**Background**

A prosthetics workshop fits muscle-controlled arms to single wearers for trials. It needs a left prosthetic robotic hand with a forearm, adult in size. Each arm goes to one wearer, so finger lengths may change slightly from one order to the next. The workshop does its own fitting and repairs with hand tools.

**Goals**

- Five digits that close round objects of unknown shape, and open again on command.
- Hold a 0.32 kg tool in the closed hand, its weight 70 mm ahead of the wrist.
- Press with 1.5 N at any straight fingertip.
- Close the empty hand in 1 s or less.
- Turn the hand ±45° about the forearm's axis, also while gripping.
- Hold a grip for as long as the wearer wants, in a room at 25 °C.
- Drives and worn parts can be replaced in the workshop.

**Constraints**

- 20 arms a year.
- Bought parts and material: at most €250 an arm.
- Mass: at most 1.25 kg without battery.
- Length from elbow face to middle fingertip: at most 560 mm. Forearm section: at most 120 by 105 mm. Palm without thumb: at most 115 mm wide and 40 mm thick.
- Elbow: a flat plate, which may cover the whole end face, holds the arm by four M4 screws on a 40 mm square.
- Supply: 6 V from a converter outside the arm, limited to 16 A, by a two-pole battery plug. One switch on the arm cuts all drives.
- Control: one muscle sensor outside the arm, on a three-core lead (ground, 5 V, signal) with a 2.54 mm plug.
- Use indoors and dry.

The designer's answer:

**What the loads ask for**

The hardest case for a finger is 1.5 N at its straight tip. The middle finger is 88 mm from knuckle to tip, so its knuckle must give 132 N·mm. The tool weighs 3.1 N, or 0.8 N a finger if four share it. At the elbow, the tool (380 mm out) and 1 kg of arm at mid-length make 3.7 N·m, about 46 N on each of two M4 screws.

**Six motors for eighteen joints**

Three joints a finger, two in the thumb, three swinging bases in the palm and the wrist make 18 joints. A 55 g servo at each of the 17 digit joints would weigh 935 g of the 1.25 kg allowed, and break the cost aim. So one servo pulls each digit through all its joints, and friction and the object decide which joint bends first. That also suits unknown shapes.

The servos can't sit in the hand. Lying flat, five cases of 40.5 by 36.6 mm cover 7,400 mm² of a palm of 115 by 90 mm, which also needs hinges and line channels. Upright with a pulley, each is 46.6 mm high against 40. They go in the forearm, and 0.8 mm braid runs to the fingers.

In single file, five 54 mm flanges take 270 mm, and the arm would pass 560 mm. Five abreast, at a 22.4 mm pitch, are 110 mm wide and don't fit an oval of 120 mm. I put three in front and two behind. The middle one is reversed, so that 28 mm pulleys clear each other by 2 mm.

**A line to close and a line to open**

A return spring strong enough to open the hand would load the grip all the time. Instead, each pulley winds one line in and pays the other out. The closing line runs at radius 10, so a half turn takes in 31 mm. The opening half of the groove has radius 8.2 and pays out 26 mm, because a digit takes less there.

The two never match exactly as joints bend in different orders. A light spring draws each opening line aside: 1 N + 0.26 N/mm × 6.4 mm = 2.7 N. No spring lies in the closing line, so the grip stays stiff.

For the middle finger, the 132 N·mm plus 33 from the opening line, over a net arm of 5.55 mm, gives 30 N. About 135° of bends at friction 0.15 raise this to 42 N. Less 2.5 N of help from the opening line, at 10 mm, that is 0.40 N·m. A standard metal-geared servo stalls at 1.08 N·m; I reckon on 0.4 running. Stall puts 108 N in the line, against some 890 N for 200 lb braid.

**Turning the wrist with ten lines through it**

A servo on the roll axis would block the lines, and its 0.4 N·m is too little: with all digits gripping, I estimate 0.5 N·m of friction and line pull, plus 0.08 N·m from the tool. The sixth servo's shaft therefore lies 22.5 mm beside the axis and drives a hollow wheel through 10 and 20 teeth of module 1.5. That gives 0.4 × 2 × 0.9 = 0.72 N·m, and turns 180° of servo travel into ±45°. At stall the teeth carry 1.08 N·m / 7.5 mm = 144 N over 9.6 mm of shared face.

A line 8 mm off the axis would be swept 6.1 mm sideways by 45° of roll. A 6 mm throat in the wheel keeps the closing lines at 2.5 mm, where the sweep is at most 1.9 mm and the length hardly changes. The hand is pressed back on a PTFE washer, 26 by 32 by 1 mm, so the pull stays off the gears.

**Axles in the palm**

The thumb's bolt spans 30 mm with its knuckles close to the supports, and a solid 7.8 mm print is enough: 108 N at stall, 3 mm from a support, bends it with 7 N/mm², against some 20 across its layers. The ring and little bases share a span of 62.6 mm. With both lines at stall, the bending moment is 1.7 N·m, or 36 N/mm² in a plain print, across its layers. A 5 mm steel core takes it at 138 N/mm²; C45 yields at about 340. Finger joints turn on bought 3 mm grooved pins, tight in the fork and free in a 3.2 mm tongue hole.

**Printed, in two plastics**

The arm has about 60 different plastic pieces to make. Moulds for 20 sets a year are out of reach at €250, and would freeze the finger lengths. Filament printing needs no tooling. It asks for flat standing faces, sloping roofs and holes drilled afterwards. Each finger link is split across and printed upright on its flat face, then glued on a small key.

The hand, the wrist gears and the collar are PLA. A held fist at 0.3 A a digit makes 9 W, which at an estimated 5.2 K/W would reach 72 °C in the forearm, too warm for PLA. The forearm, the servo bed with its guides and pulleys, and the wrist housing are ABS.

**Bought parts, leads and protection**

Six servos of one type, their own horns, standard screws, pins and springs keep the purchase list cheap. The board carries six servo headers, with a resettable fuse for each servo. The sensor's socket has a 2 mm pitch, so the sensor can't be plugged onto 6 V. A 7.5 A fuse sits in the plus lead outside.

The controller eases a digit's current once it has gripped. A thermistor between two servos eases it further at 50 °C and cuts the drives at 60 °C. The elbow face stays flat: switch, supply leads and vents all open sideways.

**Assembly and repair**

The forearm is glued up first, then board, bed, servos and pulleys go in from the palm side. The wrist housing, with its servo, guide and pinion already in, is glued on next. The hand is built on the bench, pinned and bolted, then threaded. Each palm bolt gets its keeper screw before the wrist bolt covers the thumb bolt's socket. Each digit's lines are pushed through their own duct in the wrist housing, three screws fix the collar, and the lines are tensioned and clamped on the pulleys. Two screws release the lid.

**Check against the brief**

- Closing round unknown shapes, and opening: to be tested, since friction decides which joint moves first.
- Tool of 0.32 kg: to be tested. If four fingertips share it, a servo needs up to about 0.4 N·m, all of its running torque.
- 1.5 N at any fingertip: missed. Index and middle finger reach it at 0.40 N·m, with no reserve. Thumb, ring and little finger have more bends and need about 0.5 to 0.6 N·m, more than the running torque at which the controller stops a digit. Before release, the controller must be changed to stop a digit only above 0.6 N·m in a short press, which the stall torque of 1.08 N·m allows. The digits' resettable fuses stay as they are, since stronger ones might not trip at a stall. Whether they hold through such a press, and how long a servo bears it without overheating, has to be tested.
- Closing: met, 171° at 350°/s = 0.49 s without load. Friction and springs could halve the speed within the 1 s allowed.
- Roll of ±45°: to be tested. It uses all of the servo's 180°, with no reserve for an error in centring, and the torque while gripping is an estimate. Before release, the wrist must get a servo with more travel, which isn't in the model yet.
- Unlimited grip: to be tested. At 0.15 A a digit I expect 48 °C, if friction keeps the grip. If it doesn't, the pulleys need a lock, since 0.3 A would lead to the cut-off at 60 °C.
- Repair: met for the digit servos, though the neighbouring pulleys must come off before a front one (for thumb and little finger also the pulley behind, whose lines cross the servo), and both rear pulleys and the rear line guide before a rear one. The wrist servo comes out only after the lines are unclamped and the hand is off. Missed for the lines: their knots lie under glued fingertip caps, which must be broken off. Before release, the caps must get a fixing that comes undone. The model still lacks both this fixing and the controller's higher stopping limit.
- Finger length: met by new prints, as longer links take no more line. But a longer index or middle finger needs over 0.40 N·m for its 1.5 N, and so the higher stopping limit too.
- Mass: estimated at 1.0 kg, to be weighed.
- Length 507 mm, forearm 108 by 92 mm, palm about 100 mm wide and 33 mm thick: met.
- Elbow, supply, switch and sensor: met. Four M4 nuts sit on a 40 mm square behind the flat face, six stalled servos draw 6 × 2.5 A = 15 A of the 16 A, the switch cuts the plus lead, and the sensor's three cores end in a 2.54 mm plug.
- €250: not costed; the parts list must be priced before release. Standard servos, five digit drives and printing serve it.

Hinges and lines lie open to dust, which I accept for dry indoor use. There is no touch sensing at the fingertips; the motor current has to tell when a digit has gripped.

design.py (build123d, millimetres) builds the pieces and their assembly, and ends with product, the parts list, where each made piece names the folder of its shop programs. Its other words: bodies: what moves as one, the first standing still; joins: how the copies of a body hold; joints: a tree, each at 0 in the pose drawn; couples: gears, screws, belts and cables; cables: drawn only; order: each copy with the way it comes from, and how far; show: about six seconds of the product at work; stands: false if it is held, hung or bolted down; mounted: what a wall, door or bench holds; yearly: how many are made in a year; spec: the ratings, loads, sizes and flows of such a product; drives: what moves each axis; tools: tool points with their payload. Part 1 of 4:

FILE: design.py
"""Five-finger tendon hand (left) on its servo forearm, printed in white: the hand in PLA, and what holds or houses the warm servos in ABS.

The arm's frame: origin where the wrist's cross bolt meets the roll axis, x to the fingertips, y to the thumb, z out of the palm.
"""

import math
from functools import cache
from typing import NamedTuple

from build123d import *


ADD, CUT, KEEP = Mode.ADD, Mode.SUBTRACT, Mode.INTERSECT
FAR = 400  # past every piece
AXIS_HEIGHT = 51  # roll axis above the floor
HAND_PLASTIC, FOREARM_PLASTIC = "PLA", "ABS"

# ---------------------------------------------------------------- fits
PLAY = 0.3  # a side, between prints that move
GLUE_GAP = 0.15  # a side, round a glued spigot
LEAD, EASE = 0.4, 1  # lead-in chamfers; eased corners
PILOT, CLEAR = 2.4, 3.2  # for the 2.9 and 3 mm screws
SMALL_PILOT, SMALL_SCREW_L = 1.8, 6.5  # for the 2.2 mm screws
PIN_D, PIN_GRIP, FORK_HOLE, TONGUE_HOLE = 3, 3.1, 3, 3.2  # grooves swell the pin at one end
BOLT_D = 8  # holes for the palm bolts
SHANK_D = BOLT_D - 0.2
LINE_D = 0.8  # 200 lb braid


# ---------------------------------------------------------------- digits
class Digit(NamedTuple):
    name: str
    knuckle: tuple  # middle of the first pin
    heading: float  # from x toward y
    links: tuple  # pin to pin, and last pin to tip
    width: float  # at the thickest place of the first link
    pins: tuple  # lengths
    stand_off: float  # from the face that carries it to the first pin
    bevel: float  # of that face's palm-side edge
    roll: float = 0


INDEX = Digit("Index", (104, 27, -1.5), 1.5, (34.5, 22, 25.5), 18, (18, 18, 16), 9, 2.5)
MIDDLE = Digit("Middle", (109.5, 0, -1), -4, (37, 23.5, 27.5), 19, (20, 18, 18), 9, 4.5)
RING = Digit("Ring", (101, -31.5, -1), -6.5, (34, 23, 25.5), 18, (18, 18, 16), 8, 1.5)
LITTLE = Digit("Little", (87.5, -56.5, -2.5), -15, (30, 20.5, 24.5), 16, (16, 16, 16), 7, 2)
THUMB = Digit("Thumb", (54.5, 55, -0.5), 52.5, (33.5, 26), 22.5, (24, 24), 12.5, 0, 15)
FINGERS = (INDEX, MIDDLE, RING, LITTLE)
DIGITS = (THUMB, *FINGERS)

# Shares of a digit's width
LUG_R, KNUCKLE_R = 0.29, 0.38  # of the fork lugs and small tongues; of the knuckle's tongue
TONGUE_W = (0.44, 0.42, 0.38)  # knuckle, middle and end joint
FIRST_GIRTH = (0.86, 0.93, 1, 0.92, 0.81)  # along the first link
THUMB_GIRTH = (0.92, 0.94, 1, 0.88, 0.88)
SECOND_GIRTH = (0.8, 0.85, 0.76)
END_GIRTH, THUMB_END_GIRTH = 0.79, 0.87
FIRST_BACK, SECOND_BACK = 0.41, 0.37  # flats on the back
PAD, PAD_END, PAD_STEP = (0.445, 0.425, 0.385), 0.65, 0.5  # flats on the palm side of the first link: at its seam, at the step, at its fork
# Shares of a link's length
FIRST_SEAM, SECOND_SEAM, CAP_SEAM = 0.42, 0.46, 0.38
OVAL, OVAL_FULLNESS = 0.96, 2.3  # height to width of a link
CAP_RIM = 0.4  # the tip cap stands proud by this
NAIL_START, NAIL_STEP = 0.28, 0.6  # share of the cap's length; depth at the nail's root
SLOT_W, PASSAGE_IN = 3.2, 2.4  # tendon slot; inner side of the two passages
KNUCKLE_ARM, CLOSING_ARM = 6, 0.21  # from pin to line: at a knuckle, at most; of the closing line at the small joints, as a share of the width
HEADROOM = {1: LINE_D / 2, -1: 0.7}  # from the closing and the opening line to the outer side of its passage
KEY_W, KEY_H, KEY_L = 8, 2.6, 4  # glued key between the halves of a link
ANCHOR_T, ANCHOR_HOLE, KNOT_R = 3, 1.2, 1.5  # wall in an end link, on which each line's knot bears
COVER_DEPTH, COVER_EDGE = 0.74, 0.3  # finger cover: crown and edges behind the axis, shares of the width

# ---------------------------------------------------------------- palm
HALF = 10.5  # half the palm's thickness
PALM_REAR, PALM_SIDE = 9, 35.5
NOTCH_X, NOTCH_Y = (27, 57.2), 19.3  # for the thumb base
THUMB_AXIS = (0, 27.3, 2.5)
THUMB_WINDOW = (32.5, 52)
THUMB_FLAT, CUP_FLAT = 54, 22  # degrees: the flat on a base's nose that meets the palm at the end of its range
ROOT_PEGS, PEG_D = ((6.5, 2), (-6.5, 2)), 4  # y, z on the thumb root's glued face
PEG_DEPTH, PEG_SLOT = 3.5, 0.6  # of their holes in the thumb base; the first is a slot, so much longer toward the second
THUMB_BOLT_X = 23  # floor of the head's counterbore
CUP_CORNER, CUP_ANGLE = (22, -33.7), 38  # rear corner and direction of the recess for the ring and little bases
CUP_LENGTH, CUP_SEAM, CUP_AXIS = 62.6, 31.4, 7.6  # along its wall; the bolt's distance from the wall
CUP_WINDOWS, CUP_WINDOW_EDGE = ((6, 25.6), (37.2, 57)), 12
EAR, EAR_REACH = 7.6, 21.7  # the palm's ear under the long bolt's head
PALM_LUGS, PALM_LUG_R = ((9.7, 17), (-32, -24.3)), 9.2  # each lies against a lug of the fork
HEAD_D, HEAD_H, SOCKET_AF = 12, 8, 6
THUMB_BOLT, WRIST_BOLT, CUP_BOLT = 40, 60, 80
WRIST_HOLE, WRIST_HEAD_H, WRIST_HEAD_SINK, WRIST_THREAD_L, WRIST_NUT_H, BOLT_PITCH = 8.2, 10, 4, 11, 6.5, 1.25  # the wrist bolt is an M8, in close clearance holes
KEEPER_AT, KEEPER_HOLE, KEEPER_L = {THUMB_BOLT: 3, CUP_BOLT: 5.5}, 2.5, 16  # from a palm bolt's tip to its cross hole, through which a small screw passes
KEEPER_Z = {THUMB_BOLT: -8.5, CUP_BOLT: -9.9}  # the seat of that screw's head, under the main cover
CORE_D, CORE_L, CORE_IN_HEAD = 5, 80, 0.5  # steel core of the long bolt, from its head to its tip
CHANNEL_W, CHANNEL_Z = 2.6, 5  # square, three a digit: closing line, spare for sensor wires, opening line
MOUTH_Y, MOUTH_PITCH, MOUTH_W = 7, 5.3, 4  # of the thumb's channels in the wrist window; to the next digit; their flared width
RING_CROSSING, LITTLE_CROSSING, THUMB_CROSSING = 47, 17, 43.5  # where the lines cross the palm bolts

# ---------------------------------------------------------------- back covers
COVER_WALL, COVER_RIM, COVER_BOSS, COVER_GAP, COVER_ROUND = 3, 2.5, 9, 0.25, 1  # wall, rim and bosses
SMALL_SEAM = ((19, 31.4), (31, 36), (50, 45))  # between ring and little cover: distance from the long bolt, place along it
COVER_SEAM = 16.8  # main cover's edge, from the wall of the recess: it overlaps the two bases and stops them
DOME_Y = (-70, -50, -30, -14, -1, 11, 23, 32, 44)  # a valley runs out between the ridges to the middle and the index finger
DOME = {-20: (11, 12.5, 16, 18.5, 19.5, 19.5, 17.5, 15, 11.5),  # x: depths behind the palm's middle plane
        22: (11.5, 14.5, 18.5, 21, 22, 21.5, 20.5, 17, 11.5),
        64: (12.5, 17, 19.5, 20.5, 21, 19, 20.5, 18, 11.5),
        106: (13, 15, 15.5, 15.5, 16.5, 14, 16, 15.5, 12)}
THUMB_DOME_Y = (32, 42, 52, 68)
THUMB_DOME = {4: (13, 14, 13, 11.5), 34: (16.5, 19.5, 18.5, 13), 64: (13.5, 16, 16, 13)}
THUMB_COVER = ((8.5, 37), (57, 37), (58.5, 40.5), (51, 57), (41.5, 63), (13, 47), (8.5, 42))
MAIN_SCREWS, RING_SCREW, LITTLE_SCREW, THUMB_SCREW = ((83.5, 12), (17.5, 13), (18, -29.5)), (79, -25.5), (63, -47), (39, 46.5)
COVER_SCREW_L, LONG_SCREW_L, HIGH_SCREW = 16, 20, MAIN_SCREWS[1]  # the long screw sits where the crown is highest

# ---------------------------------------------------------------- wrist
FORK_LUG, FORK_LUG_HALF, FORK_NOSE_BEVEL = (17, 24.3), 8.5, 2.5
FORK_FACE, FORK_PLATE, FORK_DISC_R, FORK_HALF = -9.5, -15, 24.5, 17
FORK_SCREW_X, FORK_SCREW_Z, FORK_SCREW_D, FORK_SCREW_L = -13, FORK_HALF - 0.5, 3, 10
COLLAR_FRONT, COLLAR_REAR, COLLAR_WALL, COLLAR_FLOOR = -18.5, -47, 8, -24
COLLAR_ROWS = ((COLLAR_FRONT - EASE, -32, 34.5, -28.5, 28.5), (COLLAR_REAR, -35, 39, -27.5, 25.5))  # x, y0, y1, z0, z1
THRUST_BORE, THRUST_D, THRUST_T = 26, 32, 1  # washer between collar and fork
FORK_REAR = COLLAR_FRONT + THRUST_T
BULGE = (-41.5, 12.5, 0.5)  # over the wrist servo's flange: y, half width, crown
COLLAR_BULGE = ((COLLAR_REAR, *BULGE), (COLLAR_FRONT - EASE - 0.3, -31.7, 13, 2.7))  # it blends into the oval
TAB_L, TAB_STEP, TAB_T, BACK_TAB_Y = 15, 6, 6.5, -2.5
COLLAR_SCREW_X = -57
NECK_D, NECK_BORE, NECK_FLAT, SHOULDER_D = 25, 18.6, 11, 30  # the wheel's neck
THROAT_X, THROAT_D, THROAT_R, THROAT_FLARE = -22, 6, 8, (50, 35)  # it gathers all lines on the roll axis; degrees at which it opens to the front and to the rear
COMB_T, COMB_PITCH, COMB_W, COMB_HALF, COMB_REAR = 5.5, 3.2, 1.8, 7, (6.2, -3)  # its slots' half height at the front; their upper and lower end at the rear
NEAR_PITCH = 2.7  # of the comb's slots and the guide's lanes, at their ends toward the throat
MODULE, PINION_TEETH, WHEEL_TEETH = 1.5, 10, 20  # 2:1, for a quarter turn of the hand
PRESSURE, SHIFT, ADDENDUM, DEDENDUM, BACKLASH, ROOT_R = 25, 0.1, 0.95, 1.15, 0.15, 0.4  # short, broad teeth that bear the servo's stall
WHEEL_X, PINION_X = (-35.4, -24.9), (-36.3, -25.8)
PINION_Y = -MODULE * (PINION_TEETH + WHEEL_TEETH) / 2
PINION_HUB_D, PINION_FOOT, PINION_FLOOR, PINION_NOSE_D, PINION_NOSE_X = 19, 13, 2, 10, -21
PINION_END_ROOM = 0.8  # in the collar, ahead of its nose and hub: the lines' pull stays off the servo's shaft
WRIST_SERVO_X = -55  # underside of its flange
SADDLE_X, SADDLE_Z, SADDLE_R, GUIDE_FRONT, GUIDE_TOP, LANE_W = -45, 11.2, 12, -40, 14, 1.8  # crest of the wrist guide
HOUSING_FRONT, HOUSING_SEAM, HOUSING_REAR, REAR_PLATE = -47.2, -93, -105, 2.5
HOUSING_ROWS = ((HOUSING_FRONT, -35, 39, -27.5, 25.5), (-76, -34.5, 39.5, -27.5, 25.5), (HOUSING_REAR, -33, 42, -29.5, 27))
HOUSING_BULGE = ((HOUSING_FRONT, *BULGE), (-56, -41.5, 12.5, 1), (-83, -39, 14, 8.5), (HOUSING_SEAM + 1, -33, 12, 4))
BULGE_NOTCH, BULGE_HOLE = (-51, -30.5), (-85, 6, 3.5)  # x, y of the gap at the collar; x, z, d
DUCTS_X, DUCTS_Z, DUCT_H, DUCTS_SPREAD = -63, (12.4, 15.4), 2, 4  # mouths of the housing's five ducts, in two rows
POST_T, POST_WINDOW_X, POST_WINDOW_HALF = 9, (-108, -67), 6.5  # post for the wrist servo's far end, with an air way through it
SPIGOT_L, LAP_L = 9, 4  # glued into the forearm's two ends; between its front and rear half

# ---------------------------------------------------------------- forearm
WALL, FULLNESS, FOREARM_Y = 3, 2.3, 6
FOREARM_ROWS = (HOUSING_ROWS[-1], (-137.5, -37, 48, -37, 31), (-170, -42, 53.5, -44, 36), (-202.5, -47, 59, -50, 40),
                (-235, -48, 60, -51, 41), (-267.5, -45, 57, -48, 39.5), (-300, -38, 50, -41, 34))
SEAM_ROW, FOREARM_REAR, PARTING, LIP = FOREARM_ROWS[3], FOREARM_ROWS[-1][0], 3, 3
CAP_L, CAP_ROUND = 10, 6  # elbow cap
VENT_W, VENT_L, VENT_PITCH, VENTS = 3.5, 5, 5.5, 5  # a row of slots in its rim on the thumb side, and one on the back
SWITCH_X, SWITCH_Z, SWITCH_PANEL, WELL_HALF = -296.5, 27.5, 2, (11.5, 8.5)  # the power switch, sunk in a hood on the palm side
HOOD = ((FOREARM_REAR, 14), (-287, 14), (-285, 12))  # x, half width: it reaches into a notch of the lid, and ends short of the bed
MOUNT_PITCH, MOUNT_BOSS_D, MOUNT_FLOOR = 40, 12, 6  # four M4 nuts in it, on a square, for the elbow's bracket or a stand
NUT_CLEAR, NUT_POCKET_AF, NUT_POCKET_L = 4.4, 7.2, 4  # for a captive M4 nut
LID_SCREW_X, LID_SCREW_Z, LID_SCREW_TILT, LID_SCREW_L = -240, 11, 18, 10  # square to the lid's face
SUPPLY_D, SENSOR_D, SERVO_LEAD_D, PROBE_LEAD_D = 2.4, 1.5, 1.3, 0.6  # 1.5 mm2 cores; thickness of the two kinds of flat lead; the thermistor's cores
CLAMP_L, CLAMP_W, CLAMP_T, CLAMP_SCREWS, CLAMP_GRIP = 24, 7, 3, (8.5, -8.5), 0.85  # a bar squeezes each outside lead to this share
SIDE_HOLES = ((-130, -4, 4.5), (-140, -10, 8), (-176, -5.5, 4.5), (-188, -4.5, 4.5))  # x, z, d on the little-finger side; the large one passes the sensor lead

# Standard servo (MG996R): origin on its output, at the underside of the flange
SERVO_L, SERVO_W, SERVO_BELOW, SERVO_ABOVE, SERVO_OFFSET = 40.5, 20, 26.6, 10, 10.15
FLANGE_L, FLANGE_W, FLANGE_T, HOLES_L, HOLES_W = 54, 19, 2.5, 48, 10
BOSS_D, BOSS_TOP = 13, 12
SPLINE_TEETH, SPLINE_D, SPLINE_ROOT, SPLINE_TOP, SPLINE_L, SPLINE_FIT = 25, 5.9, 5.4, 16.3, 3.9, 0.02  # the standard 25T servo spline
HORN_D, HORN_HUB, HORN_UNDER, HORN_T, HORN_HOLES = 20.5, 9, 17, 2, 14
CROSS_L, CROSS_W, CROSS_Z = 15, 4.5, (15.5, 17.7)  # the cross horn, its arms cut short
GROMMET_L, GROMMET_W, GROMMET_H, GROMMET_Z = 3, (5, 3.8), 3.4, 5 - SERVO_BELOW  # on the case's end, where the lead leaves
LEAD_GROOVE_L, LEAD_GROOVE_W = 5, (5.6, 4.2)  # grommet and lead slide down it as the servo goes in
PULLEY_D, PULLEY_Z, PULLEY_GAP, GROOVE_W, GROOVE_RISE = 28, (12.4, 20), 7, 1, 35  # the groove is flat below, and its upper side rises by so many degrees
LINE_R, LINE_Z, OPENING_OFFSET = 10, 13.8, 1.8  # the closing line's radius; the opening line's half of the groove is so much smaller and off centre
RING_SCREWS, RING_SCREW_D, RING_SCREW_L, RING_PILOT, LINE_PINCH = (315, 180), 2.5, 7, 2, 0.7  # degrees on the horn, for the closing and the opening line; a line is this thick under a screw's head

# Servo bed: y counts from the forearm's middle
BED_UNDER, BED_T, BED_SEAT = -28, 3, 2  # heights
FRONT_ROW_X, REAR_ROW_X, FRONT_PITCH, REAR_Y = -202, -256.5, 22.4, 17
BED_SCREWS_X, RAIL_Y = (-216, -256), 19
BED_WINDOW_L, BED_STRIP = 38, 7  # air ways in the floor; half width of the strip between them
SPINE_H, SPINE_SLOT_X, SPINE_SLOT_W = 12, -263, 8.6  # rib between the rear servos, slotted for the supply leads
FRONT_WALL_X, FRONT_GUIDE_T, APRON_L = -173.5, 6, 19
REAR_GUIDE_X, REAR_GUIDE_T, REAR_GUIDE_HALF = -232.6, 6.6, 38
LOW_EYES_Z, HIGH_EYES_Z, EYE_D, EYE_ROUND = 13.5, 17.5, 2, 6
FRONT_EYES_Y = {THUMB: (19.5, 25.5), INDEX: (15, 33), MIDDLE: (-12.6, 10), RING: (-30.5, -11.2), LITTLE: (-29, -21)}  # closing line, opening line
REAR_EYES_Y, APRON_Z = (11.2, 30.5), (4, 7)
PROBE_D, PROBE_L, PROBE_Z = 2, 25, -22.6  # thermistor in the gap between two servos

# Tensioners: an extension spring hangs on each opening line, and draws it aside
SPRING_WIRE, SPRING_D, SPRING_FREE, SPRING_FITTED, SPRING_RATE, SPRING_START = 0.5, 5.2, 20.6, 27, 0.26, 1  # lengths inside the eyes; N a mm; N of initial tension
SPRING_X, SPRING_WINDOW_W, SPRING_WINDOW_L = -158, 6.6, 16
SAG = {THUMB: 5.5, INDEX: 7.5, MIDDLE: 7.5, RING: 5.5, LITTLE: 5.5}  # of the line with the hand open; a digit with a base to lift has its line tauter
PEG_ROOT, PEG_NECK, PEG_HEAD = 5, 2.4, 3.8  # diameters of a spring's peg

# Controller board
BOARD_X, BOARD_Z, BOARD_L, BOARD_W, BOARD_T, BOARD_R = -135, -20, 40, 52, 1.6, 2
BOARD_HOLES = [(x, hand * y) for x, y in ((-5, 22), (16, 21)) for hand in (-1, 1)]
PITCH = 2.54
HEADER_X = 3
HEADERS = [(HEADER_X, (k - 2) * 2 * PITCH) for k in range(6)]  # for the six servos; each row of three pins lies along x
SENSOR_SOCKET, SENSOR_PITCH = (HEADER_X, -6 * PITCH), 2  # JST PH, for the muscle sensor: no servo's plug fits it, and its plug fits no header
TERMINAL, TERMINAL_PITCH = (-13.5, 0), 5.08
SOCKET, SOCKET_PITCH = (4.25, 21.5), 2.5  # JST XH, for the thermistor


# ================================================================ features
def side(at):
    """The x-z plane of a place; its normal is -y."""
    return Plane(at * Plane.XZ.location)


def spot(at, x=0, y=0, z=0):
    """A point of a place, in the frame that holds the place."""
    return (at * Pos(x, y, z)).position


def plan(at, x=0, y=0):
    return tuple(spot(at, x, y))[:2]


def raise_sketch(sketch, plane, start, end, mode=ADD):
    """Extrudes a flat sketch on a plane, from one offset to another."""
    return extrude(plane.offset(start).location * sketch, end - start, dir=plane.z_dir, mode=mode)


def slab(plane, corners, start, end, mode=ADD):
    """Extrudes a polygon; a corner's third number is its radius."""
    with BuildSketch() as outline:
        Polygon(*(corner[:2] for corner in corners), align=None)
        for u, v, radius in (corner for corner in corners if len(corner) > 2):
            fillet(outline.vertices().sort_by_distance((u, v, 0))[0], radius)
    return raise_sketch(outline.sketch, plane, start, end, mode)


def block(xs, ys, zs, mode=ADD, at=Location()):
    with Locations(at * Pos(sum(xs) / 2, sum(ys) / 2, sum(zs) / 2)):
        Box(*(abs(b - a) for a, b in (xs, ys, zs)), mode=mode)


def turned(start, along, steps, mode=ADD):
    """A round feature from its steps (distance along the axis, diameter)."""
    across = Plane(origin=start, z_dir=along).x_dir
    with BuildSketch(Plane(origin=start, x_dir=along, z_dir=across)) as profile:
        Polygon((steps[0][0], 0), *((s, d / 2) for s, d in steps), (steps[-1][0], 0), align=None)
    revolve(profile.sketch, Axis(start, along), mode=mode)


def rod(start, along, d, length, mode=ADD):
    with Locations(Plane(origin=start, z_dir=along)):
        Cylinder(d / 2, length, align=(Align.CENTER, Align.CENTER, Align.MIN), mode=mode)


def hole(mouth, along, d, depth, lead=LEAD):
    """A hole with a chamfered mouth."""
    turned(mouth, along, ((-0.2, d + 2 * lead + 0.4), (lead, d), (depth, d)), CUT)


def slotted_hole(mouth, d, longer, depth):
    """A slot along a plane's x, sunk along its normal, with a chamfered mouth."""
    with BuildSketch() as slot:
        SlotCenterToCenter(longer, d)
    with BuildSketch() as flare:
        SlotCenterToCenter(longer, d + 2 * LEAD)
    raise_sketch(slot.sketch, mouth, 0, depth, CUT)
    loft([mouth.location * flare.face(), mouth.offset(LEAD).location * slot.face()], ruled=True, mode=CUT)


def countersunk(head, along, head_d, d, depth, above=4):
    """A clearance hole under a 90 degree countersink, whose top lies at head."""
    turned(head, along, ((-above, head_d + 0.2), (-0.1, head_d + 0.2), ((head_d - d) / 2, d), (depth, d)), CUT)


def oval(x, y0, y1, z0, z1, fullness, inset=0):
    """A section across x: an ellipse at fullness 2, squarer above."""
    full = lambda v: math.copysign(abs(v) ** (2 / fullness), v)
    turns = [math.radians(225 + 18 * k) for k in range(20)]
    points = [(x, (y0 + y1) / 2 + ((y1 - y0) / 2 - inset) * full(math.cos(t)), (z0 + z1) / 2 + ((z1 - z0) / 2 - inset) * full(math.sin(t))) for t in turns]
    return Face(Wire([Edge.make_spline(points, periodic=True, parameters=list(range(21)))]))


def lofted(rows, fullness, inset=0, mode=ADD):
    return loft([oval(*row, fullness, inset) for row in rows], mode=mode)


def channel(path):
    with BuildSketch(Plane(origin=path @ 0, x_dir=(path % 0).cross(Vector(0, 0, 1)), z_dir=path % 0)) as section:
        Rectangle(CHANNEL_W, CHANNEL_W)
    sweep(section.sketch, path, mode=CUT)


def curve(points, first, last):
    """A smooth way through points, with its directions at both ends."""
    return Edge.make_spline([Vector(p) for p in points], [Vector(first).normalized(), Vector(last).normalized()])


def way(at):
    return spot(at, 1) - at.position


# ================================================================ digits
def joint_at(digit, k=0):
    """The place of a digit's k-th pin: x along the digit, y along the pin."""
    return Pos(*digit.knuckle) * Rot(0, 0, digit.heading) * Rot(digit.roll, 0, 0) * Pos(sum(digit.links[:k]), 0, 0)


def tongue_width(digit, k):
    return round(TONGUE_W[k] * digit.width, 1)


def lug_r(digit):
    return round(LUG_R * digit.width, 1)


def knuckle_r(digit):
    return round(KNUCKLE_R * digit.width, 1)


def line_z(digit, k, row):
    """Where a line passes a digit's k-th pin. row: 1 closing line, -1 opening line. The closing line cuts the corner of a bent joint, and the
    opening line goes round it; so at the small joints the opening line lies further out, and both need nearly the same travel."""
    if k == 0:
        return row * min(knuckle_r(digit) - 1.2, KNUCKLE_ARM)
    return round(CLOSING_ARM * digit.width, 1) if row > 0 else 0.6 - lug_r(digit)


def passage_z(digit, k, row):
    """The outer side of a line's passage beside the k-th pin."""
    return line_z(digit, k, row) + row * HEADROOM[row]


def girth_rows(digit, xs, shares):
    return [(x, -w, w, -w * OVAL, w * OVAL) for x, w in zip(xs, (share * digit.width / 2 for share in shares))]


def fork(at, r, gap, floor, lean):
    """Cuts a fork on a link that lies toward -x: lugs round on the palm side, and square on the back as a stop."""
    with BuildSketch() as beyond:
        Polygon((0, 0), (r, 0), (r, -3 * r), (3 * r, -3 * r), (3 * r, 2 * r), (-3 - 2 * r, 2 * r), (-3, r), (0, r), align=None)
        Circle(r, mode=CUT)
    raise_sketch(beyond.sketch, side(at), -3 * r, 3 * r, CUT)
    slab(side(at), ((-floor, -3 * r), (2 * r, -3 * r), (2 * r, 2 * r), (-floor - lean, 2 * r), (-floor, 0)), -gap / 2, gap / 2, CUT)
    across = side(at).z_dir
    rod(at.position - across * 3 * r, across, FORK_HOLE, 6 * r, CUT)


def pin_bore(at, width):
    across = side(at).z_dir
    ends = TONGUE_HOLE + 2 * LEAD
    turned(at.position, across, ((-width / 2 - 0.1, ends), (LEAD - 0.1 - width / 2, TONGUE_HOLE), (width / 2 + 0.1 - LEAD, TONGUE_HOLE), (width / 2 + 0.1, ends)), CUT)


def tongue(digit, k):
    """Cuts the slotted tongue of a small joint, round the origin of a link that lies toward +x. Each line lies on its half of the core."""
    r, width, back = lug_r(digit), tongue_width(digit, k), passage_z(digit, k, -1)
    with BuildSketch() as beyond:
        Polygon((0, 0), (0, r), (3 * r, 2.1 * r), (-2 * r, 2.1 * r), (-2 * r, -3 * r), (-r, -3 * r), (-r, 0), align=None)
        Circle(r, mode=CUT)
    raise_sketch(beyond.sketch, Plane.XZ, -3 * r, 3 * r, CUT)
    shoulder = r + PLAY
    cheek = ((-2 * r, -3 * r), (shoulder, -3 * r), (shoulder, r / 2), (shoulder + 0.9 * r, 2 * r), (-2 * r, 2 * r))
    for hand in (1, -1):
        slab(Plane.XZ, cheek, hand * width / 2, hand * 3 * r, CUT)
    with BuildSketch() as slot:
        Polygon((-2 * r, back), (0.8 * r, back), (0.8 * r, 2 * r), (-2 * r, 2 * r), align=None)
        Circle(-line_z(digit, k, -1) - LINE_D / 2, mode=CUT)
        Polygon((-2 * r, 0), (0.8 * r, 0), (0.8 * r, 2 * r), (-2 * r, 2 * r), align=None)
        Circle(line_z(digit, k, 1) - LINE_D / 2, mode=CUT)
        Rectangle(2 * r, 2 * PASSAGE_IN, align=(Align.MIN, Align.CENTER), mode=CUT)
    raise_sketch(slot.sketch, Plane.XZ, -SLOT_W / 2, SLOT_W / 2, CUT)
    pin_bore(Location(), width)


def passages(digit, start, end, at=Location()):
    """One for the closing line on the palm side, one for the opening line on the back. Each end is an x, and the number of the joint there."""
    for row in (1, -1):
        outer = [(x, passage_z(digit, k, row)) for x, k in (start, end)]
        slab(side(at), (*outer, (end[0], row * PASSAGE_IN), (start[0], row * PASSAGE_IN)), -SLOT_W / 2, SLOT_W / 2, CUT)


def key_pocket(x):
    """Takes half of a key, on whichever side of the glued face at x the piece lies."""
    w, h, deep = KEY_W / 2 + GLUE_GAP, KEY_H / 2 + GLUE_GAP, KEY_L / 2 + GLUE_GAP
    block((x - deep, x + deep), (-w, w), (-h, h), CUT)


def make_link_key():
    with BuildPart() as key:
        Box(KEY_L, KEY_W, KEY_H)
        chamfer(key.edges().filter_by(Axis.Z), LEAD)
    return key.part


def seam(digit, k):
    """From a link's pin to its glued face."""
    share = CAP_SEAM if k == len(digit.links) - 1 else (FIRST_SEAM, SECOND_SEAM)[k]
    return round(share * digit.links[k], 1)


def knuckle_tongue(digit, at):
    """The slotted tongue that carries a first link, on the face behind the place at."""
    r, width, face = knuckle_r(digit), tongue_width(digit, 0), -digit.stand_off
    with BuildPart() as blade:
        with BuildSketch(side(at)):
            Circle(r)
            Polygon((face - 1, -r), (0, -r), (0, r), (face - 1, r), align=None)
        extrude(amount=width / 2, both=True)
        fillet(blade.edges() - blade.edges().filter_by(Axis(at.position, side(at).z_dir)), LEAD)
    add(blade.part)
    with BuildSketch() as slot:
        Polygon((face, -2 * r), (2 * r, -2 * r), (2 * r, 2 * r), (face, 2 * r), align=None)
        Circle(line_z(digit, 0, 1) - LINE_D / 2, mode=CUT)
    raise_sketch(slot.sketch, side(at), -SLOT_W / 2, SLOT_W / 2, CUT)
    pin_bore(at, width)


def knuckle(digit, half_width):
    """Bevels the front face of the palm or of a base, and sets a finger's tongue on it."""
    at, face, top = joint_at(digit), -digit.stand_off, HALF - digit.knuckle[2]
    foot = lug_r(digit) + max(1, digit.bevel / 2)  # leaves a stout lip over the closing line
    slab(side(at), ((face, foot), (face + 1, foot), (face + 1, top + 1), (face - 1.2 * digit.bevel, top + 1)), -half_width, half_width, CUT)
    knuckle_tongue(digit, at)


@cache
def first_link(digit):
    """Forked at both ends; origin on the knuckle's pin."""
    length, r, w = digit.links[0], lug_r(digit), digit.width
    xs = (-r - 1, 0.12 * length, FIRST_SEAM * length, 0.8 * length, length + r + 1)
    with BuildPart() as link:
        lofted(girth_rows(digit, xs, THUMB_GIRTH if digit is THUMB else FIRST_GIRTH), OVAL_FULLNESS)
        block((-FAR, FAR), (-w, w), (-w, -FIRST_BACK * w), CUT)
        if digit is not THUMB:
            ridge, step, end, (high, low, nose) = seam(digit, 0), PAD_END * length, 0.8 * length, (share * w for share in PAD)
            slab(Plane.XZ, ((0, w), (0, high), (ridge - 2, high), (ridge - 1, w / 2), (ridge - 1, w)), -w, w, CUT)
            slab(Plane.XZ, ((ridge + 0.5, w), (ridge + 0.5, w / 2), (ridge + 1.5, high), (step, low), (step + PAD_STEP, low + PAD_STEP), (end, nose), (length, nose), (length, w)), -w, w, CUT)
        fork(Rot(0, 0, 180), r, tongue_width(digit, 0) + 2 * PLAY, knuckle_r(digit) + 0.5, 0.25 * r)
        fork(Pos(length, 0, 0), r, tongue_width(digit, 1) + 2 * PLAY, r + PLAY, 0.8 * r)
        passages(digit, (knuckle_r(digit), 0), (length - r, 1))
    return link.part


@cache
def second_link(digit):
    """Tongue behind, fork in front; origin on the middle joint's pin."""
    length, r, w = digit.links[1], lug_r(digit), digit.width
    with BuildPart() as link:
        lofted(girth_rows(digit, (-r - 1, SECOND_SEAM * length, length + r + 1), SECOND_GIRTH), OVAL_FULLNESS)
        block((-FAR, FAR), (-w, w), (-w, -SECOND_BACK * w), CUT)
        tongue(digit, 1)
        fork(Pos(length, 0, 0), r, tongue_width(digit, 2) + 2 * PLAY, r + PLAY, 0.8 * r)
        passages(digit, (0.7 * r, 1), (length - r, 2))
    return link.part


def link_half(whole, face, front):
    """The two halves of a link are printed upright on their flat faces, and glued there on a key."""
    with BuildPart() as half:
        add(whole)
        block((face, -FAR if front else FAR), (-FAR, FAR), (-FAR, FAR), CUT)
        key_pocket(face)
    return half.part


def first_half(digit, front):
    return link_half(first_link(digit), seam(digit, 0), front)


def second_half(digit, front):
    return link_half(second_link(digit), seam(digit, 1), front)


def end_sizes(digit):
    """Diameter of the end link, and its length from the pin."""
    return round((THUMB_END_GIRTH if digit is THUMB else END_GIRTH) * digit.width, 1), seam(digit, len(digit.links) - 1)


def anchor_z(digit, row):
    return passage_z(digit, 1, row) - row * (ANCHOR_HOLE / 2 + 0.1)


def end_link(digit):
    """Origin on its pin. Each line comes through a small hole in its front wall, and has a stopper knot there."""
    (d, length), r, w, k = end_sizes(digit), lug_r(digit), digit.width, len(digit.links) - 1
    with BuildPart() as link:
        rod((-r - 1, 0, 0), (1, 0, 0), d, length + r + 1)
        block((-FAR, FAR), (-w, w), (-w, -(FIRST_BACK if digit is THUMB else SECOND_BACK) * w), CUT)
        tongue(digit, k)
        passages(digit, (0.7 * r, k), (length - ANCHOR_T, k))
        for row in (1, -1):
            rod((length, 0, anchor_z(digit, row)), (-1, 0, 0), ANCHOR_HOLE, ANCHOR_T, CUT)
        key_pocket(length)
    return link.part


def tip_cap(digit):
    """Origin on the end link's pin. Hollow for the knots, with a sunk flat for the nail."""
    (d, face), tip, line = end_sizes(digit), digit.links[-1], KNOT_R - anchor_z(digit, -1)
    r, length = d / 2 + CAP_RIM, tip - face
    with BuildPart() as cap:
        with BuildSketch():
            with BuildLine():
                Polyline((tip, 0), (face, 0), (face, r))
                Spline((face, r), (face + 0.45 * length, 0.95 * r), (face + 0.82 * length, 0.7 * r), (tip, 0), tangents=((1, 0), (0, -1)))
            make_face()
        revolve(axis=Axis.X)
        nail = face + NAIL_START * length
        slab(Plane.XZ, ((nail, NAIL_STEP - 0.98 * r), (tip, -0.62 * r), (tip, -2 * r), (nail, -2 * r)), -r, r, CUT)
        key_pocket(face)
        slab(Plane.XZ, ((face, -line), (face + 3, -line), (face + 3 + line, 0), (face + 3, line), (face, line)), -SLOT_W / 2, SLOT_W / 2, CUT)  # room for the knots
    return cap.part


def finger_cover(digit):
    """Glued on the back of the first link; its heel meets the back cover and stops the knuckle. Origin on the knuckle's pin."""
    w, length = digit.width, digit.links[0]
    heel, toe = PLAY - digit.stand_off, length - lug_r(digit) - 1
    shape = ((0, 0.55, 1), (0.35, 0.56, 1), (0.65, 0.54, 0.95), (0.85, 0.45, 0.85), (0.96, 0.3, 0.73), (1, 0.16, 0.64))  # place, half width, depth
    mid = -COVER_EDGE * w
    rows = [(heel + s * (toe - heel), -half * w, half * w, -deep * COVER_DEPTH * w, 2 * mid + deep * COVER_DEPTH * w) for s, half, deep in shape]
    with BuildPart() as cover:
        lofted(rows, OVAL_FULLNESS)
        block((-FAR, FAR), (-w, w), (mid - 0.3, w), CUT)
        slab(Plane.YZ, ((-0.3 * w, -FIRST_BACK * w), (0.3 * w, -FIRST_BACK * w), (0.5 * w, -0.25 * w), (-0.5 * w, -0.25 * w)), heel - 1, length, CUT)
    return cover.part


def make_thumb_first_rear():
    return first_half(THUMB, front=False)


def make_thumb_first_front():
    return first_half(THUMB, front=True)


def make_thumb_end_link():
    return end_link(THUMB)


def make_thumb_tip_cap():
    return tip_cap(THUMB)


def make_index_first_rear():
    return first_half(INDEX, front=False)


def make_index_first_front():
    return first_half(INDEX, front=True)


def make_index_second_rear():
    return second_half(INDEX, front=False)


def make_index_second_front():
    return second_half(INDEX, front=True)


def make_index_end_link():
    return end_link(INDEX)


def make_index_tip_cap():
    return tip_cap(INDEX)


def make_index_finger_cover():
    return finger_cover(INDEX)


def make_middle_first_rear():
    return first_half(MIDDLE, front=False)


def make_middle_first_front():
    return first_half(MIDDLE, front=True)


def make_middle_second_rear():
    return second_half(MIDDLE, front=False)


def make_middle_second_front():
    return second_half(MIDDLE, front=True)


def make_middle_end_link():
    return end_link(MIDDLE)


def make_middle_tip_cap():
    return tip_cap(MIDDLE)


def make_middle_finger_cover():
    return finger_cover(MIDDLE)


def make_ring_first_rear():
    return first_half(RING, front=False)


def make_ring_first_front():
    return first_half(RING, front=True)


def make_ring_second_rear():
    return second_half(RING, front=False)


def make_ring_second_front():
    return second_half(RING, front=True)


def make_ring_end_link():
    return end_link(RING)


def make_ring_tip_cap():
    return tip_cap(RING)


def make_ring_finger_cover():
    return finger_cover(RING)


def make_little_first_rear():
    return first_half(LITTLE, front=False)


def make_little_first_front():
    return first_half(LITTLE, front=True)


def make_little_second_rear():
    return second_half(LITTLE, front=False)


def make_little_second_front():
    return second_half(LITTLE, front=True)


def make_little_end_link():
    return end_link(LITTLE)


def make_little_tip_cap():
    return tip_cap(LITTLE)


def make_little_finger_cover():
    return finger_cover(LITTLE)


# ================================================================ palm and bases
CUP = Pos(*CUP_CORNER, 0) * Rot(0, 0, CUP_ANGLE)  # x along the wall of the recess, y into the palm
CUP_BOLT_AT = CUP * Pos(-EAR, -CUP_AXIS, 0)
THUMB_BOLT_AT = Pos(THUMB_BOLT_X, *THUMB_AXIS[1:])
KEEPERS = [(*plan(at, length - KEEPER_AT[length]), KEEPER_Z[length]) for at, length in ((THUMB_BOLT_AT, THUMB_BOLT), (CUP_BOLT_AT, CUP_BOLT))]
THUMB_FACE = Pos(*THUMB.knuckle) * Rot(0, 0, THUMB.heading) * Pos(-THUMB.stand_off, 0, -THUMB.knuckle[2])  # where the thumb's root is glued on
THUMB_FACE_HALF = 11
FACE_HALF = {INDEX: 9, MIDDLE: 9.4, RING: 9, LITTLE: 7.2}  # half the width of the face behind each knuckle


def face_corner(digit, hand):
    return plan(joint_at(digit), -digit.stand_off, hand * FACE_HALF[digit])


def to_knuckle(digit, row):
    """Where a channel ends in a knuckle's slot. row: 1 closing line, 0 spare, -1 opening line."""
    return spot(joint_at(digit), 0.5 - digit.stand_off, 0, row * (passage_z(digit, 0, 1) + 0.2 - CHANNEL_W / 2))


@cache
def palm_way(digit, row):
    """A channel from the wrist window through the palm"""
    z, y = row * CHANNEL_Z, MOUTH_Y - DIGITS.index(digit) * MOUTH_PITCH
    start, out = (PALM_REAR - 0.5, y, z), spot(CUP, 0, -1) - CUP.position
    if digit is THUMB:
        return curve([start, (THUMB_CROSSING, NOTCH_Y + 1, z + THUMB_AXIS[2])], (1, 0, 0), (0.5, 1, 0.2))
    if digit is INDEX:
        return curve([start, (45, 7, z), (70, 18.5, z), to_knuckle(digit, row)], (1, 0, 0), way(joint_at(digit)))
    if digit is MIDDLE:  # the lines pass over and under the long bolt's tip, the spare channel beside the upper one
        via = [(68, 8.5, 1.2 * z), (83, 4.5, 1.35 * z)] if row else [(66, 9.5, 1), (80, 10, 4.2), (90, 4.5, 2.4)]
        return curve([start, (45, 1.5, z), *via, to_knuckle(digit, row)], (1, 0, 0), way(joint_at(digit)))
    if digit is RING:
        return curve([start, (40, -5, z), spot(CUP, RING_CROSSING - 2, -0.8, z)], (1, 0, 0), out + way(CUP) * 0.4)
    return curve([start, spot(CUP, LITTLE_CROSSING - 2, -0.8, z)], (1, 0, 0), out + way(CUP) * 0.3)


@cache
def base_way(digit, row):
    """The same channel in the thumb, ring or little base"""
    z, out = row * CHANNEL_Z, spot(CUP, 0, -1) - CUP.position
    if digit is THUMB:
        return curve([(THUMB_CROSSING + 0.5, THUMB_AXIS[1] + 4, z + THUMB_AXIS[2]), to_knuckle(digit, row)], (0, 1, 0), way(THUMB_FACE))
    crossing, via = (RING_CROSSING, (76, -31)) if digit is RING else (LITTLE_CROSSING, (57, -51.5))
    return curve([spot(CUP, crossing, 0.5 - CUP_WINDOW_EDGE, z), (*via, z), to_knuckle(digit, row)], out, way(joint_at(digit)))


def cover_pilot(x, y, dome):
    tip = screw_top(x, y, dome) + (LONG_SCREW_L if (x, y) == HIGH_SCREW else COVER_SCREW_L)
    hole((x, y, -HALF), (0, 0, 1), PILOT, tip + HALF + 1)


THUMB_SEAT, CUP_SEAT = THUMB_BOLT_X + THUMB_BOLT - NOTCH_X[1], CUP_BOLT - EAR - CUP_LENGTH  # how deep the two bolts' tips sit
DRILL_POINT = 0.3 * BOLT_D


def blind_hole(mouth, along, depth):
    turned(mouth, along, ((-0.2, BOLT_D + 2 * LEAD + 0.4), (LEAD, BOLT_D), (depth, BOLT_D), (depth + DRILL_POINT - 0.1, 0.3)), CUT)


def make_palm():
    outline = ((PALM_REAR, PALM_SIDE), (NOTCH_X[0], PALM_SIDE), (NOTCH_X[0], NOTCH_Y), (NOTCH_X[1], NOTCH_Y), (NOTCH_X[1], PALM_SIDE),
               face_corner(INDEX, 1), face_corner(INDEX, -1), (86.6, 16.5), (87.4, 10.8), face_corner(MIDDLE, 1), face_corner(MIDDLE, -1),
               plan(CUP, CUP_LENGTH, -16.5), plan(CUP, CUP_LENGTH, 0), CUP_CORNER, plan(CUP, 0, -EAR_REACH), (*plan(CUP, -2, -EAR_REACH), EASE),
               plan(CUP, -EAR, -14), (11.3, PALM_LUGS[1][0]), (PALM_REAR, PALM_LUGS[1][0]))
    with BuildPart() as palm:
        slab(Plane.XY, outline, -HALF, HALF)
        with BuildSketch() as lug:
            Circle(PALM_LUG_R)
            Polygon((-1.3, 0.1 - PALM_LUG_R), (PALM_REAR, -HALF), (PALM_REAR, HALF), (-1.3, PALM_LUG_R - 0.1), align=None)
        for y0, y1 in PALM_LUGS:
            raise_sketch(lug.sketch, Plane.XZ, -y1, -y0)
            hole((0, y0, 0), (0, 1, 0), WRIST_HOLE, y1 - y0 + 1)
        for digit in (INDEX, MIDDLE):
            knuckle(digit, FACE_HALF[digit] + 1)
        # The bases turn on the two palm bolts, whose tips sit in blind holes, each pinned by a screw that passes right through it
        _, y, z = THUMB_AXIS
        r = HEAD_D / 2 + PLAY
        hole((PALM_REAR, y, z), (1, 0, 0), 2 * r, THUMB_BOLT_X - PALM_REAR)
        slab(Plane.YZ, ((y - 0.7 * r, z - 0.7 * r), (y - 0.35 * r, z - 1.05 * r), (y + 0.35 * r, z - 1.05 * r), (y + 0.7 * r, z - 0.7 * r)), PALM_REAR, THUMB_BOLT_X, CUT)  # a sloping roof
        rod((PALM_REAR, y, z), (1, 0, 0), BOLT_D, NOTCH_X[0], CUT)
        blind_hole((NOTCH_X[1], y, z), (1, 0, 0), THUMB_SEAT)
        hole(CUP_BOLT_AT.position, way(CUP), BOLT_D, EAR + 1)
        blind_hole(spot(CUP, CUP_LENGTH, -CUP_AXIS), way(CUP), CUP_SEAT)
        for head in KEEPERS:
            turned(head, (0, 0, 1), ((-HALF, 4.8), (0, 4.8), (0, SMALL_PILOT), (KEEPER_L + 1.4, SMALL_PILOT)), CUT)
        block((-4, 0), (-2.4, 2.4), (-HALF, 0), CUT, Pos(KEEPERS[0]))
        for digit in DIGITS:
            for row in (1, 0, -1):
                channel(palm_way(digit, row))
                x, y, z = palm_way(digit, row) @ 0
                slab(Plane.XY, ((x, y - MOUTH_W / 2), (x + 3, y - 1), (x + 3, y + 1), (x, y + MOUTH_W / 2)), z - CHANNEL_W / 2 - 0.2, z + CHANNEL_W / 2 + 0.2, CUT)
        for x, y in MAIN_SCREWS:
            cover_pilot(x, y, back_dome)
    return palm.part


def base_blank(outline, bolt, to_wall, flat, *corner):
    """A base on the bolt along a place's x, the palm's wall toward its y. The nose is round about the bolt, and runs into a flat that
    ends the range; its square back corner keeps the base from folding backward."""
    r, slope, top, bottom = to_wall - PLAY, math.radians(flat), HALF - bolt.position.Z, -HALF - bolt.position.Z
    nose = ((-FAR, bottom), (r, bottom), (r, r * math.tan(slope / 2), r), ((r - top * math.sin(slope)) / math.cos(slope), top, *corner), (-FAR, top))
    slab(Plane(bolt * Plane.YZ.location), nose, -FAR, FAR)
    slab(Plane.XY, outline, -FAR, FAR, KEEP)

def cup_base(digit, outline, window, ends, screw):
    """The ring or little base: two knuckles on the long bolt, with a window between them for the lines."""
    with BuildPart() as base:
        base_blank(outline, CUP_BOLT_AT, CUP_AXIS, CUP_FLAT, 5)
        block(window, (-CUP_WINDOW_EDGE, 1), (-FAR, FAR), CUT, CUP)
        for start in (ends[0], window[1]):
            hole(spot(CUP, start, -CUP_AXIS), way(CUP), BOLT_D, 8)
        knuckle(digit, FACE_HALF[digit] + 1)
        for row in (1, 0, -1):
            channel(base_way(digit, row))
        cover_pilot(*screw, back_dome)
    return base.part


def make_ring_base():
    ends = (CUP_SEAM + PLAY / 2, CUP_LENGTH - PLAY)
    outline = (*((*plan(CUP, end, -0.2), EASE) for end in ends), plan(CUP, ends[1], -12.8), (78.6, -19.2), face_corner(RING, 1), (*face_corner(RING, -1), EASE),
               (73, -37.2), plan(CUP, ends[0], -13))
    return cup_base(RING, outline, CUP_WINDOWS[1], ends, RING_SCREW)


def make_little_base():
    ends = (PLAY, CUP_SEAM - PLAY / 2)
    outline = (*((*plan(CUP, end, -0.2), EASE) for end in ends), plan(CUP, ends[1], -13), (69.5, -42.7), face_corner(LITTLE, 1), (*face_corner(LITTLE, -1), EASE),
               plan(CUP, ends[0], -EAR_REACH - 0.3))
    return cup_base(LITTLE, outline, CUP_WINDOWS[0], ends, LITTLE_SCREW)


def make_thumb_base():
    (x0, x1), (_, y, z) = (NOTCH_X[0] + PLAY, NOTCH_X[1] - PLAY), THUMB_AXIS
    outline = ((x0, NOTCH_Y), (x1, NOTCH_Y), (x1, PALM_SIDE), plan(THUMB_FACE, 0, -THUMB_FACE_HALF), (*plan(THUMB_FACE, 0, THUMB_FACE_HALF), EASE), (32.5, 49.5), (x0, PALM_SIDE + 1))
    with BuildPart() as base:
        base_blank(outline, Pos(THUMB_AXIS) * Rot(0, 0, 180), y - NOTCH_Y, THUMB_FLAT)
        block(THUMB_WINDOW, (0, y + 4.4), (-FAR, FAR), CUT)
        for start in (x0, THUMB_WINDOW[1]):
            hole((start, y, z), (1, 0, 0), BOLT_D, 6)
        for row in (1, 0, -1):
            channel(base_way(THUMB, row))
        clocking, locating = (spot(THUMB_FACE, 0, *peg) for peg in ROOT_PEGS)  # the round hole locates the root, and the slot only keeps it from turning
        hole(locating, -way(THUMB_FACE), PEG_D + 2 * GLUE_GAP, PEG_DEPTH)
        slotted_hole(Plane(origin=clocking, x_dir=locating - clocking, z_dir=-way(THUMB_FACE)), PEG_D + 2 * GLUE_GAP, PEG_SLOT, PEG_DEPTH)
        cover_pilot(*THUMB_SCREW, thumb_dome)
    return base.part


def make_thumb_root():
    """Glued on the thumb base; it carries the thumb's tongue, rolled toward the fingers. Origin in the middle of the glued face."""
    at = THUMB_FACE.inverse() * joint_at(THUMB)
    shoulder, r = THUMB.stand_off - lug_r(THUMB) - 0.6, 0.46 * THUMB.width
    with BuildPart() as root:
        loft([oval(0, -THUMB_FACE_HALF, THUMB_FACE_HALF, -HALF, HALF, 5), oval(shoulder, -r, r, -r + 0.5, r - 3, 2.5)])
        knuckle_tongue(THUMB._replace(stand_off=THUMB.stand_off - shoulder), at)
        passages(THUMB, (-THUMB.stand_off - 1, 0), (shoulder - THUMB.stand_off + 0.5, 0), at)
        for peg in ROOT_PEGS:
            turned((0, *peg), (-1, 0, 0), ((0, PEG_D), (3 - LEAD, PEG_D), (3, PEG_D - 2 * LEAD)))
    return root.part


def hex_socket(top, along, depth, af=SOCKET_AF):
    with BuildSketch() as socket:
        RegularPolygon(af / 2, 6, major_radius=False)
    raise_sketch(socket.sketch, Plane(origin=top, z_dir=along), 0, depth, CUT)


def large_bolt(length, d=SHANK_D, head=HEAD_H, point=LEAD):
    """A printed bolt with a round socket head; origin under the head, shank toward -z."""
    with BuildPart() as bolt:
        turned((0, 0, 0), (0, 0, -1), ((-head, HEAD_D - 1.2), (0.6 - head, HEAD_D), (0, HEAD_D), (0, d), (length - point, d), (length, d - 2 * point)))
        hex_socket((0, 0, head), (0, 0, -1), 3)
    return bolt.part


def palm_bolt(length):
    """An axle. Its cross hole, for the keeper screw, lies in line with two corners of the socket."""
    with BuildPart() as bolt:
        add(large_bolt(length))
        rod((-BOLT_D / 2, 0, KEEPER_AT[length] - length), (1, 0, 0), KEEPER_HOLE, BOLT_D, CUT)
    return bolt.part


def make_thumb_bolt():
    return palm_bolt(THUMB_BOLT)


def make_long_bolt():
    """Bored from its tip for a steel core: a print alone would snap between its layers over this span"""
    with BuildPart() as bolt:
        add(palm_bolt(CUP_BOLT))
        rod((0, 0, CORE_IN_HEAD + PLAY), (0, 0, -1), CORE_D + 2 * GLUE_GAP, CUP_BOLT + HEAD_H, CUT)
    return bolt.part


def make_bolt_core():
    """Glued into the long bolt with the two cross holes in line, so that the keeper screw bears on steel. In the bolt's frame"""
    with BuildPart() as core:
        rod((0, 0, CORE_IN_HEAD), (0, 0, -1), CORE_D, CORE_L)
        chamfer(core.edges().filter_by(GeomType.CIRCLE), PLAY)
        rod((-CORE_D, 0, KEEPER_AT[CUP_BOLT] - CUP_BOLT), (1, 0, 0), KEEPER_HOLE, 2 * CORE_D, CUT)
    return core.part


def make_wrist_bolt():
    """Threaded M8 at its tip. With its nut it clamps each lug of the fork to one of the palm's."""
    return large_bolt(WRIST_BOLT, BOLT_D, WRIST_HEAD_H, point=0.8)


# ================================================================ back covers
def dome(ys, rows, inset):
    """The solid between the palm's middle plane and a crowned surface behind it."""
    with BuildPart() as solid:
        for x, depths in rows.items():
            with BuildSketch(Plane.YZ.offset(x)):
                with BuildLine():
                    crown = Spline(*((y, inset - depth) for y, depth in zip(ys, depths)))
                    Polyline(crown @ 0, (ys[0], 0), (ys[-1], 0), crown @ 1)
                make_face()
        loft()
    return solid.part


@cache
def back_dome(inset=0):
    return dome(DOME_Y, DOME, inset)


@cache
def thumb_dome(inset=0):
    return dome(THUMB_DOME_Y, THUMB_DOME, inset)


@cache
def screw_top(x, y, crown):
    """A cover screw's head lies just under the crown."""
    return round(min(point.Z for point, _ in crown().solid().find_intersection_points(Axis((x, y, 0), (0, 0, 1)))) + 0.5, 1)


def cover(outline, crown, screws, rim=COVER_RIM, corner=1.2):
    """A shell that stands on its rim and on a boss round each screw; a small one has a cross rib for its only screw."""
    with BuildPart() as shell:
        with BuildSketch() as edge:
            Polygon(*outline, align=None)
            fillet(edge.vertices(), corner)
        raise_sketch(edge.sketch, Plane.XY, -3 * HALF, -HALF)
        add(crown(), mode=KEEP)
        fillet(shell.faces().filter_by(GeomType.BSPLINE).sort_by(SortBy.AREA)[-1].edges(), COVER_ROUND)
        with BuildPart(mode=CUT):
            with BuildSketch() as inside:
                Polygon(*outline, align=None)
                offset(amount=-rim, kind=Kind.INTERSECTION)
                with Locations(*screws):
                    if len(screws) > 1:
                        Circle(COVER_BOSS / 2, mode=CUT)
                    else:
                        Rectangle(COVER_BOSS - 2, FAR, mode=CUT)
            raise_sketch(inside.sketch, Plane.XY, -3 * HALF, 1 - HALF)
            add(crown(COVER_WALL), mode=KEEP)
        for x, y in screws:
            countersunk((x, y, screw_top(x, y, crown)), (0, 0, 1), 6, CLEAR, 2 * HALF)
    return shell.part


def seam_point(along, hand):
    """On the seam between the main cover (hand 1) and the two small ones (hand -1)."""
    return plan(CUP, along, hand * COVER_GAP - COVER_SEAM)


def cover_corner(digit, hand, wider=0):
    return plan(joint_at(digit), -digit.stand_off, hand * (FACE_HALF[digit] + wider))


def make_main_cover():
    outline = ((-6.5, 28.5), (-9, 10), (-9, -32), (5, -39), seam_point(-4, 1), seam_point(60, 1), (86, -17.5), (99.7, -18.5), cover_corner(MIDDLE, 1, 1),
               cover_corner(INDEX, -1), cover_corner(INDEX, 1, 0.5), (78, 36.3), (45, 35.5), (11, 33.5))
    with BuildPart() as shell:
        add(cover(outline, back_dome, MAIN_SCREWS))
        rod((NOTCH_X[0], *THUMB_AXIS[1:]), (1, 0, 0), 31, NOTCH_X[1] - NOTCH_X[0], CUT)  # where the thumb base's heel swings
    return shell.part


def small_cover(outline, screw, hand):
    """Ring (hand 1) and little cover meet on a cone round the long bolt, so that each swings past the other."""
    with BuildPart() as shell:
        add(cover(outline, back_dome, [screw], COVER_RIM + 2))
        steps = [(along + hand * COVER_GAP, 2 * r) for r, along in SMALL_SEAM]
        if hand > 0:
            with BuildPart(mode=CUT):
                turned(spot(CUP, 0, -CUP_AXIS), way(CUP), ((0, steps[-1][1]), steps[-1]))
                turned(spot(CUP, 0, -CUP_AXIS), way(CUP), steps, CUT)
        else:
            turned(spot(CUP, 0, -CUP_AXIS), way(CUP), steps, CUT)
    return shell.part


def make_ring_cover():
    outline = (seam_point(31.4, -1), seam_point(59.5, -1), (85.7, -18), (94, -18.9), cover_corner(RING, -1, 1), plan(CUP, 44.5, -47.5), plan(CUP, 35, -34.6))
    return small_cover(outline, RING_SCREW, 1)


def make_little_cover():
    outline = (seam_point(1, -1), seam_point(33, -1), plan(CUP, 37, -34.6), cover_corner(LITTLE, 1, 2.5), cover_corner(LITTLE, -1), (38, -52.3))
    return small_cover(outline, LITTLE_SCREW, -1)


def make_thumb_cover():
    with BuildPart() as shell:
        add(cover(THUMB_COVER, thumb_dome, [THUMB_SCREW], 2 * COVER_RIM, corner=2.5))
        at = joint_at(THUMB)
        rod(spot(at, 0, -FAR), -side(at).z_dir, 2 * 11.8, 2 * FAR, CUT)  # trimmed where the thumb's lugs swing
    return shell.part


# ================================================================ wrist
WRIST_SERVO = Plane(origin=(WRIST_SERVO_X, PINION_Y, 0), x_dir=(0, -1, 0), z_dir=(1, 0, 0)).location
SERVO_HOLES = [(end * HOLES_L / 2 - SERVO_OFFSET, hand * HOLES_W / 2) for end in (1, -1) for hand in (1, -1)]
SERVO_ENDS = (-SERVO_L / 2 - SERVO_OFFSET, SERVO_L / 2 - SERVO_OFFSET)
FLANGE_ENDS = (-FLANGE_L / 2 - SERVO_OFFSET, FLANGE_L / 2 - SERVO_OFFSET)
GUIDE_SEAT = 5  # under the heads of the two screws that hold guide and servo
SPIGOT_END = HOUSING_REAR - SPIGOT_L
REAR_ROW = (INDEX, RING)  # their servos stand behind the other three


def lane_y(digit, pitch=COMB_PITCH):
    """A digit's slot in the wheel's comb, and its lane on the wrist guide."""
    return (DIGITS.index(MIDDLE) - DIGITS.index(digit)) * pitch


def front_eye(digit, row):
    """Where a line enters the bed's front guide. Each closing line lies on the little-finger side of its ring."""
    return Vector(FRONT_WALL_X + FRONT_GUIDE_T, FOREARM_Y + FRONT_EYES_Y[digit][row < 0], LOW_EYES_Z if digit in REAR_ROW else HIGH_EYES_Z)


def rear_eye(digit, row):
    """The middle of a line's eye in the rear guide."""
    closing, opening = REAR_EYES_Y if lane_y(digit) > 0 else (-y for y in REAR_EYES_Y[::-1])
    return Vector(REAR_GUIDE_X, FOREARM_Y + (closing if row > 0 else opening), LOW_EYES_Z)


def through_housing(digit, row, x):
    """Where a line passes x in its duct: from the mouth, it runs straight to its eye."""
    mouth = Vector(DUCTS_X, lane_y(digit) / COMB_PITCH * DUCTS_SPREAD - row * COMB_PITCH / 2, DUCTS_Z[digit not in REAR_ROW])
    along = front_eye(digit, row) - mouth
    return mouth + along * ((x - DUCTS_X) / along.X)


def duct(digit):
    """A flat fan for a digit's two lines, flared at both ends."""
    sections = []
    for x, flare in ((DUCTS_X + 0.5, 0.3), (DUCTS_X - 2, 0), (SPIGOT_END + 2, 0), (SPIGOT_END - 0.5, 0.3)):
        closing, opening = (through_housing(digit, row, x) for row in (1, -1))
        with BuildSketch(Plane.YZ.shift_origin((0, (closing.Y + opening.Y) / 2, closing.Z)).offset(x)) as section:
            Rectangle(opening.Y - closing.Y + DUCT_H + 4 * flare, DUCT_H + 2 * flare)
        sections.append(section.sketch)
    loft(sections, ruled=True)


def involute_gear(teeth, shift, turn):
    """The outline of a spur gear; a tooth points at the angle turn, and its foot has parallel sides and rounded roots."""
    pressure = math.radians(PRESSURE)
    pitch_r = MODULE * teeth / 2
    base_r, root_r, tip_r = pitch_r * math.cos(pressure), pitch_r + MODULE * (shift - DEDENDUM), pitch_r + MODULE * (shift + ADDENDUM)
    involute = lambda angle: math.tan(angle) - angle
    thickness = MODULE * (math.pi / 2 + 2 * shift * math.tan(pressure)) - BACKLASH
    half = lambda r: thickness / (2 * pitch_r) + involute(pressure) - involute(math.acos(min(base_r / r, 1)))
    polar = lambda r, angle: (r * math.cos(angle), r * math.sin(angle))
    foot = max(base_r, root_r)
    radii = [foot + (tip_r - foot) * k / 4 for k in range(5)]
    with BuildSketch() as tooth:
        with BuildLine():
            for hand in (1, -1):
                Spline(*(polar(r, hand * half(r)) for r in radii))
            Line(polar(tip_r, half(tip_r)), polar(tip_r, -half(tip_r)))
            x, y = polar(foot, half(foot))
            Polyline((x, y), (root_r - 1, y), (root_r - 1, -y), (x, -y))
        make_face()
    with BuildSketch() as gear:
        Circle(root_r)
        with PolarLocations(0, teeth, start_angle=turn):
            add(tooth.sketch)
        fillet([corner for corner in gear.vertices() if math.hypot(corner.X, corner.Y) < root_r + 0.01], ROOT_R)
    return gear.sketch


WHEEL_D, PINION_D = MODULE * (WHEEL_TEETH + 2 * (ADDENDUM - SHIFT)), MODULE * (PINION_TEETH + 2 * (ADDENDUM + SHIFT))
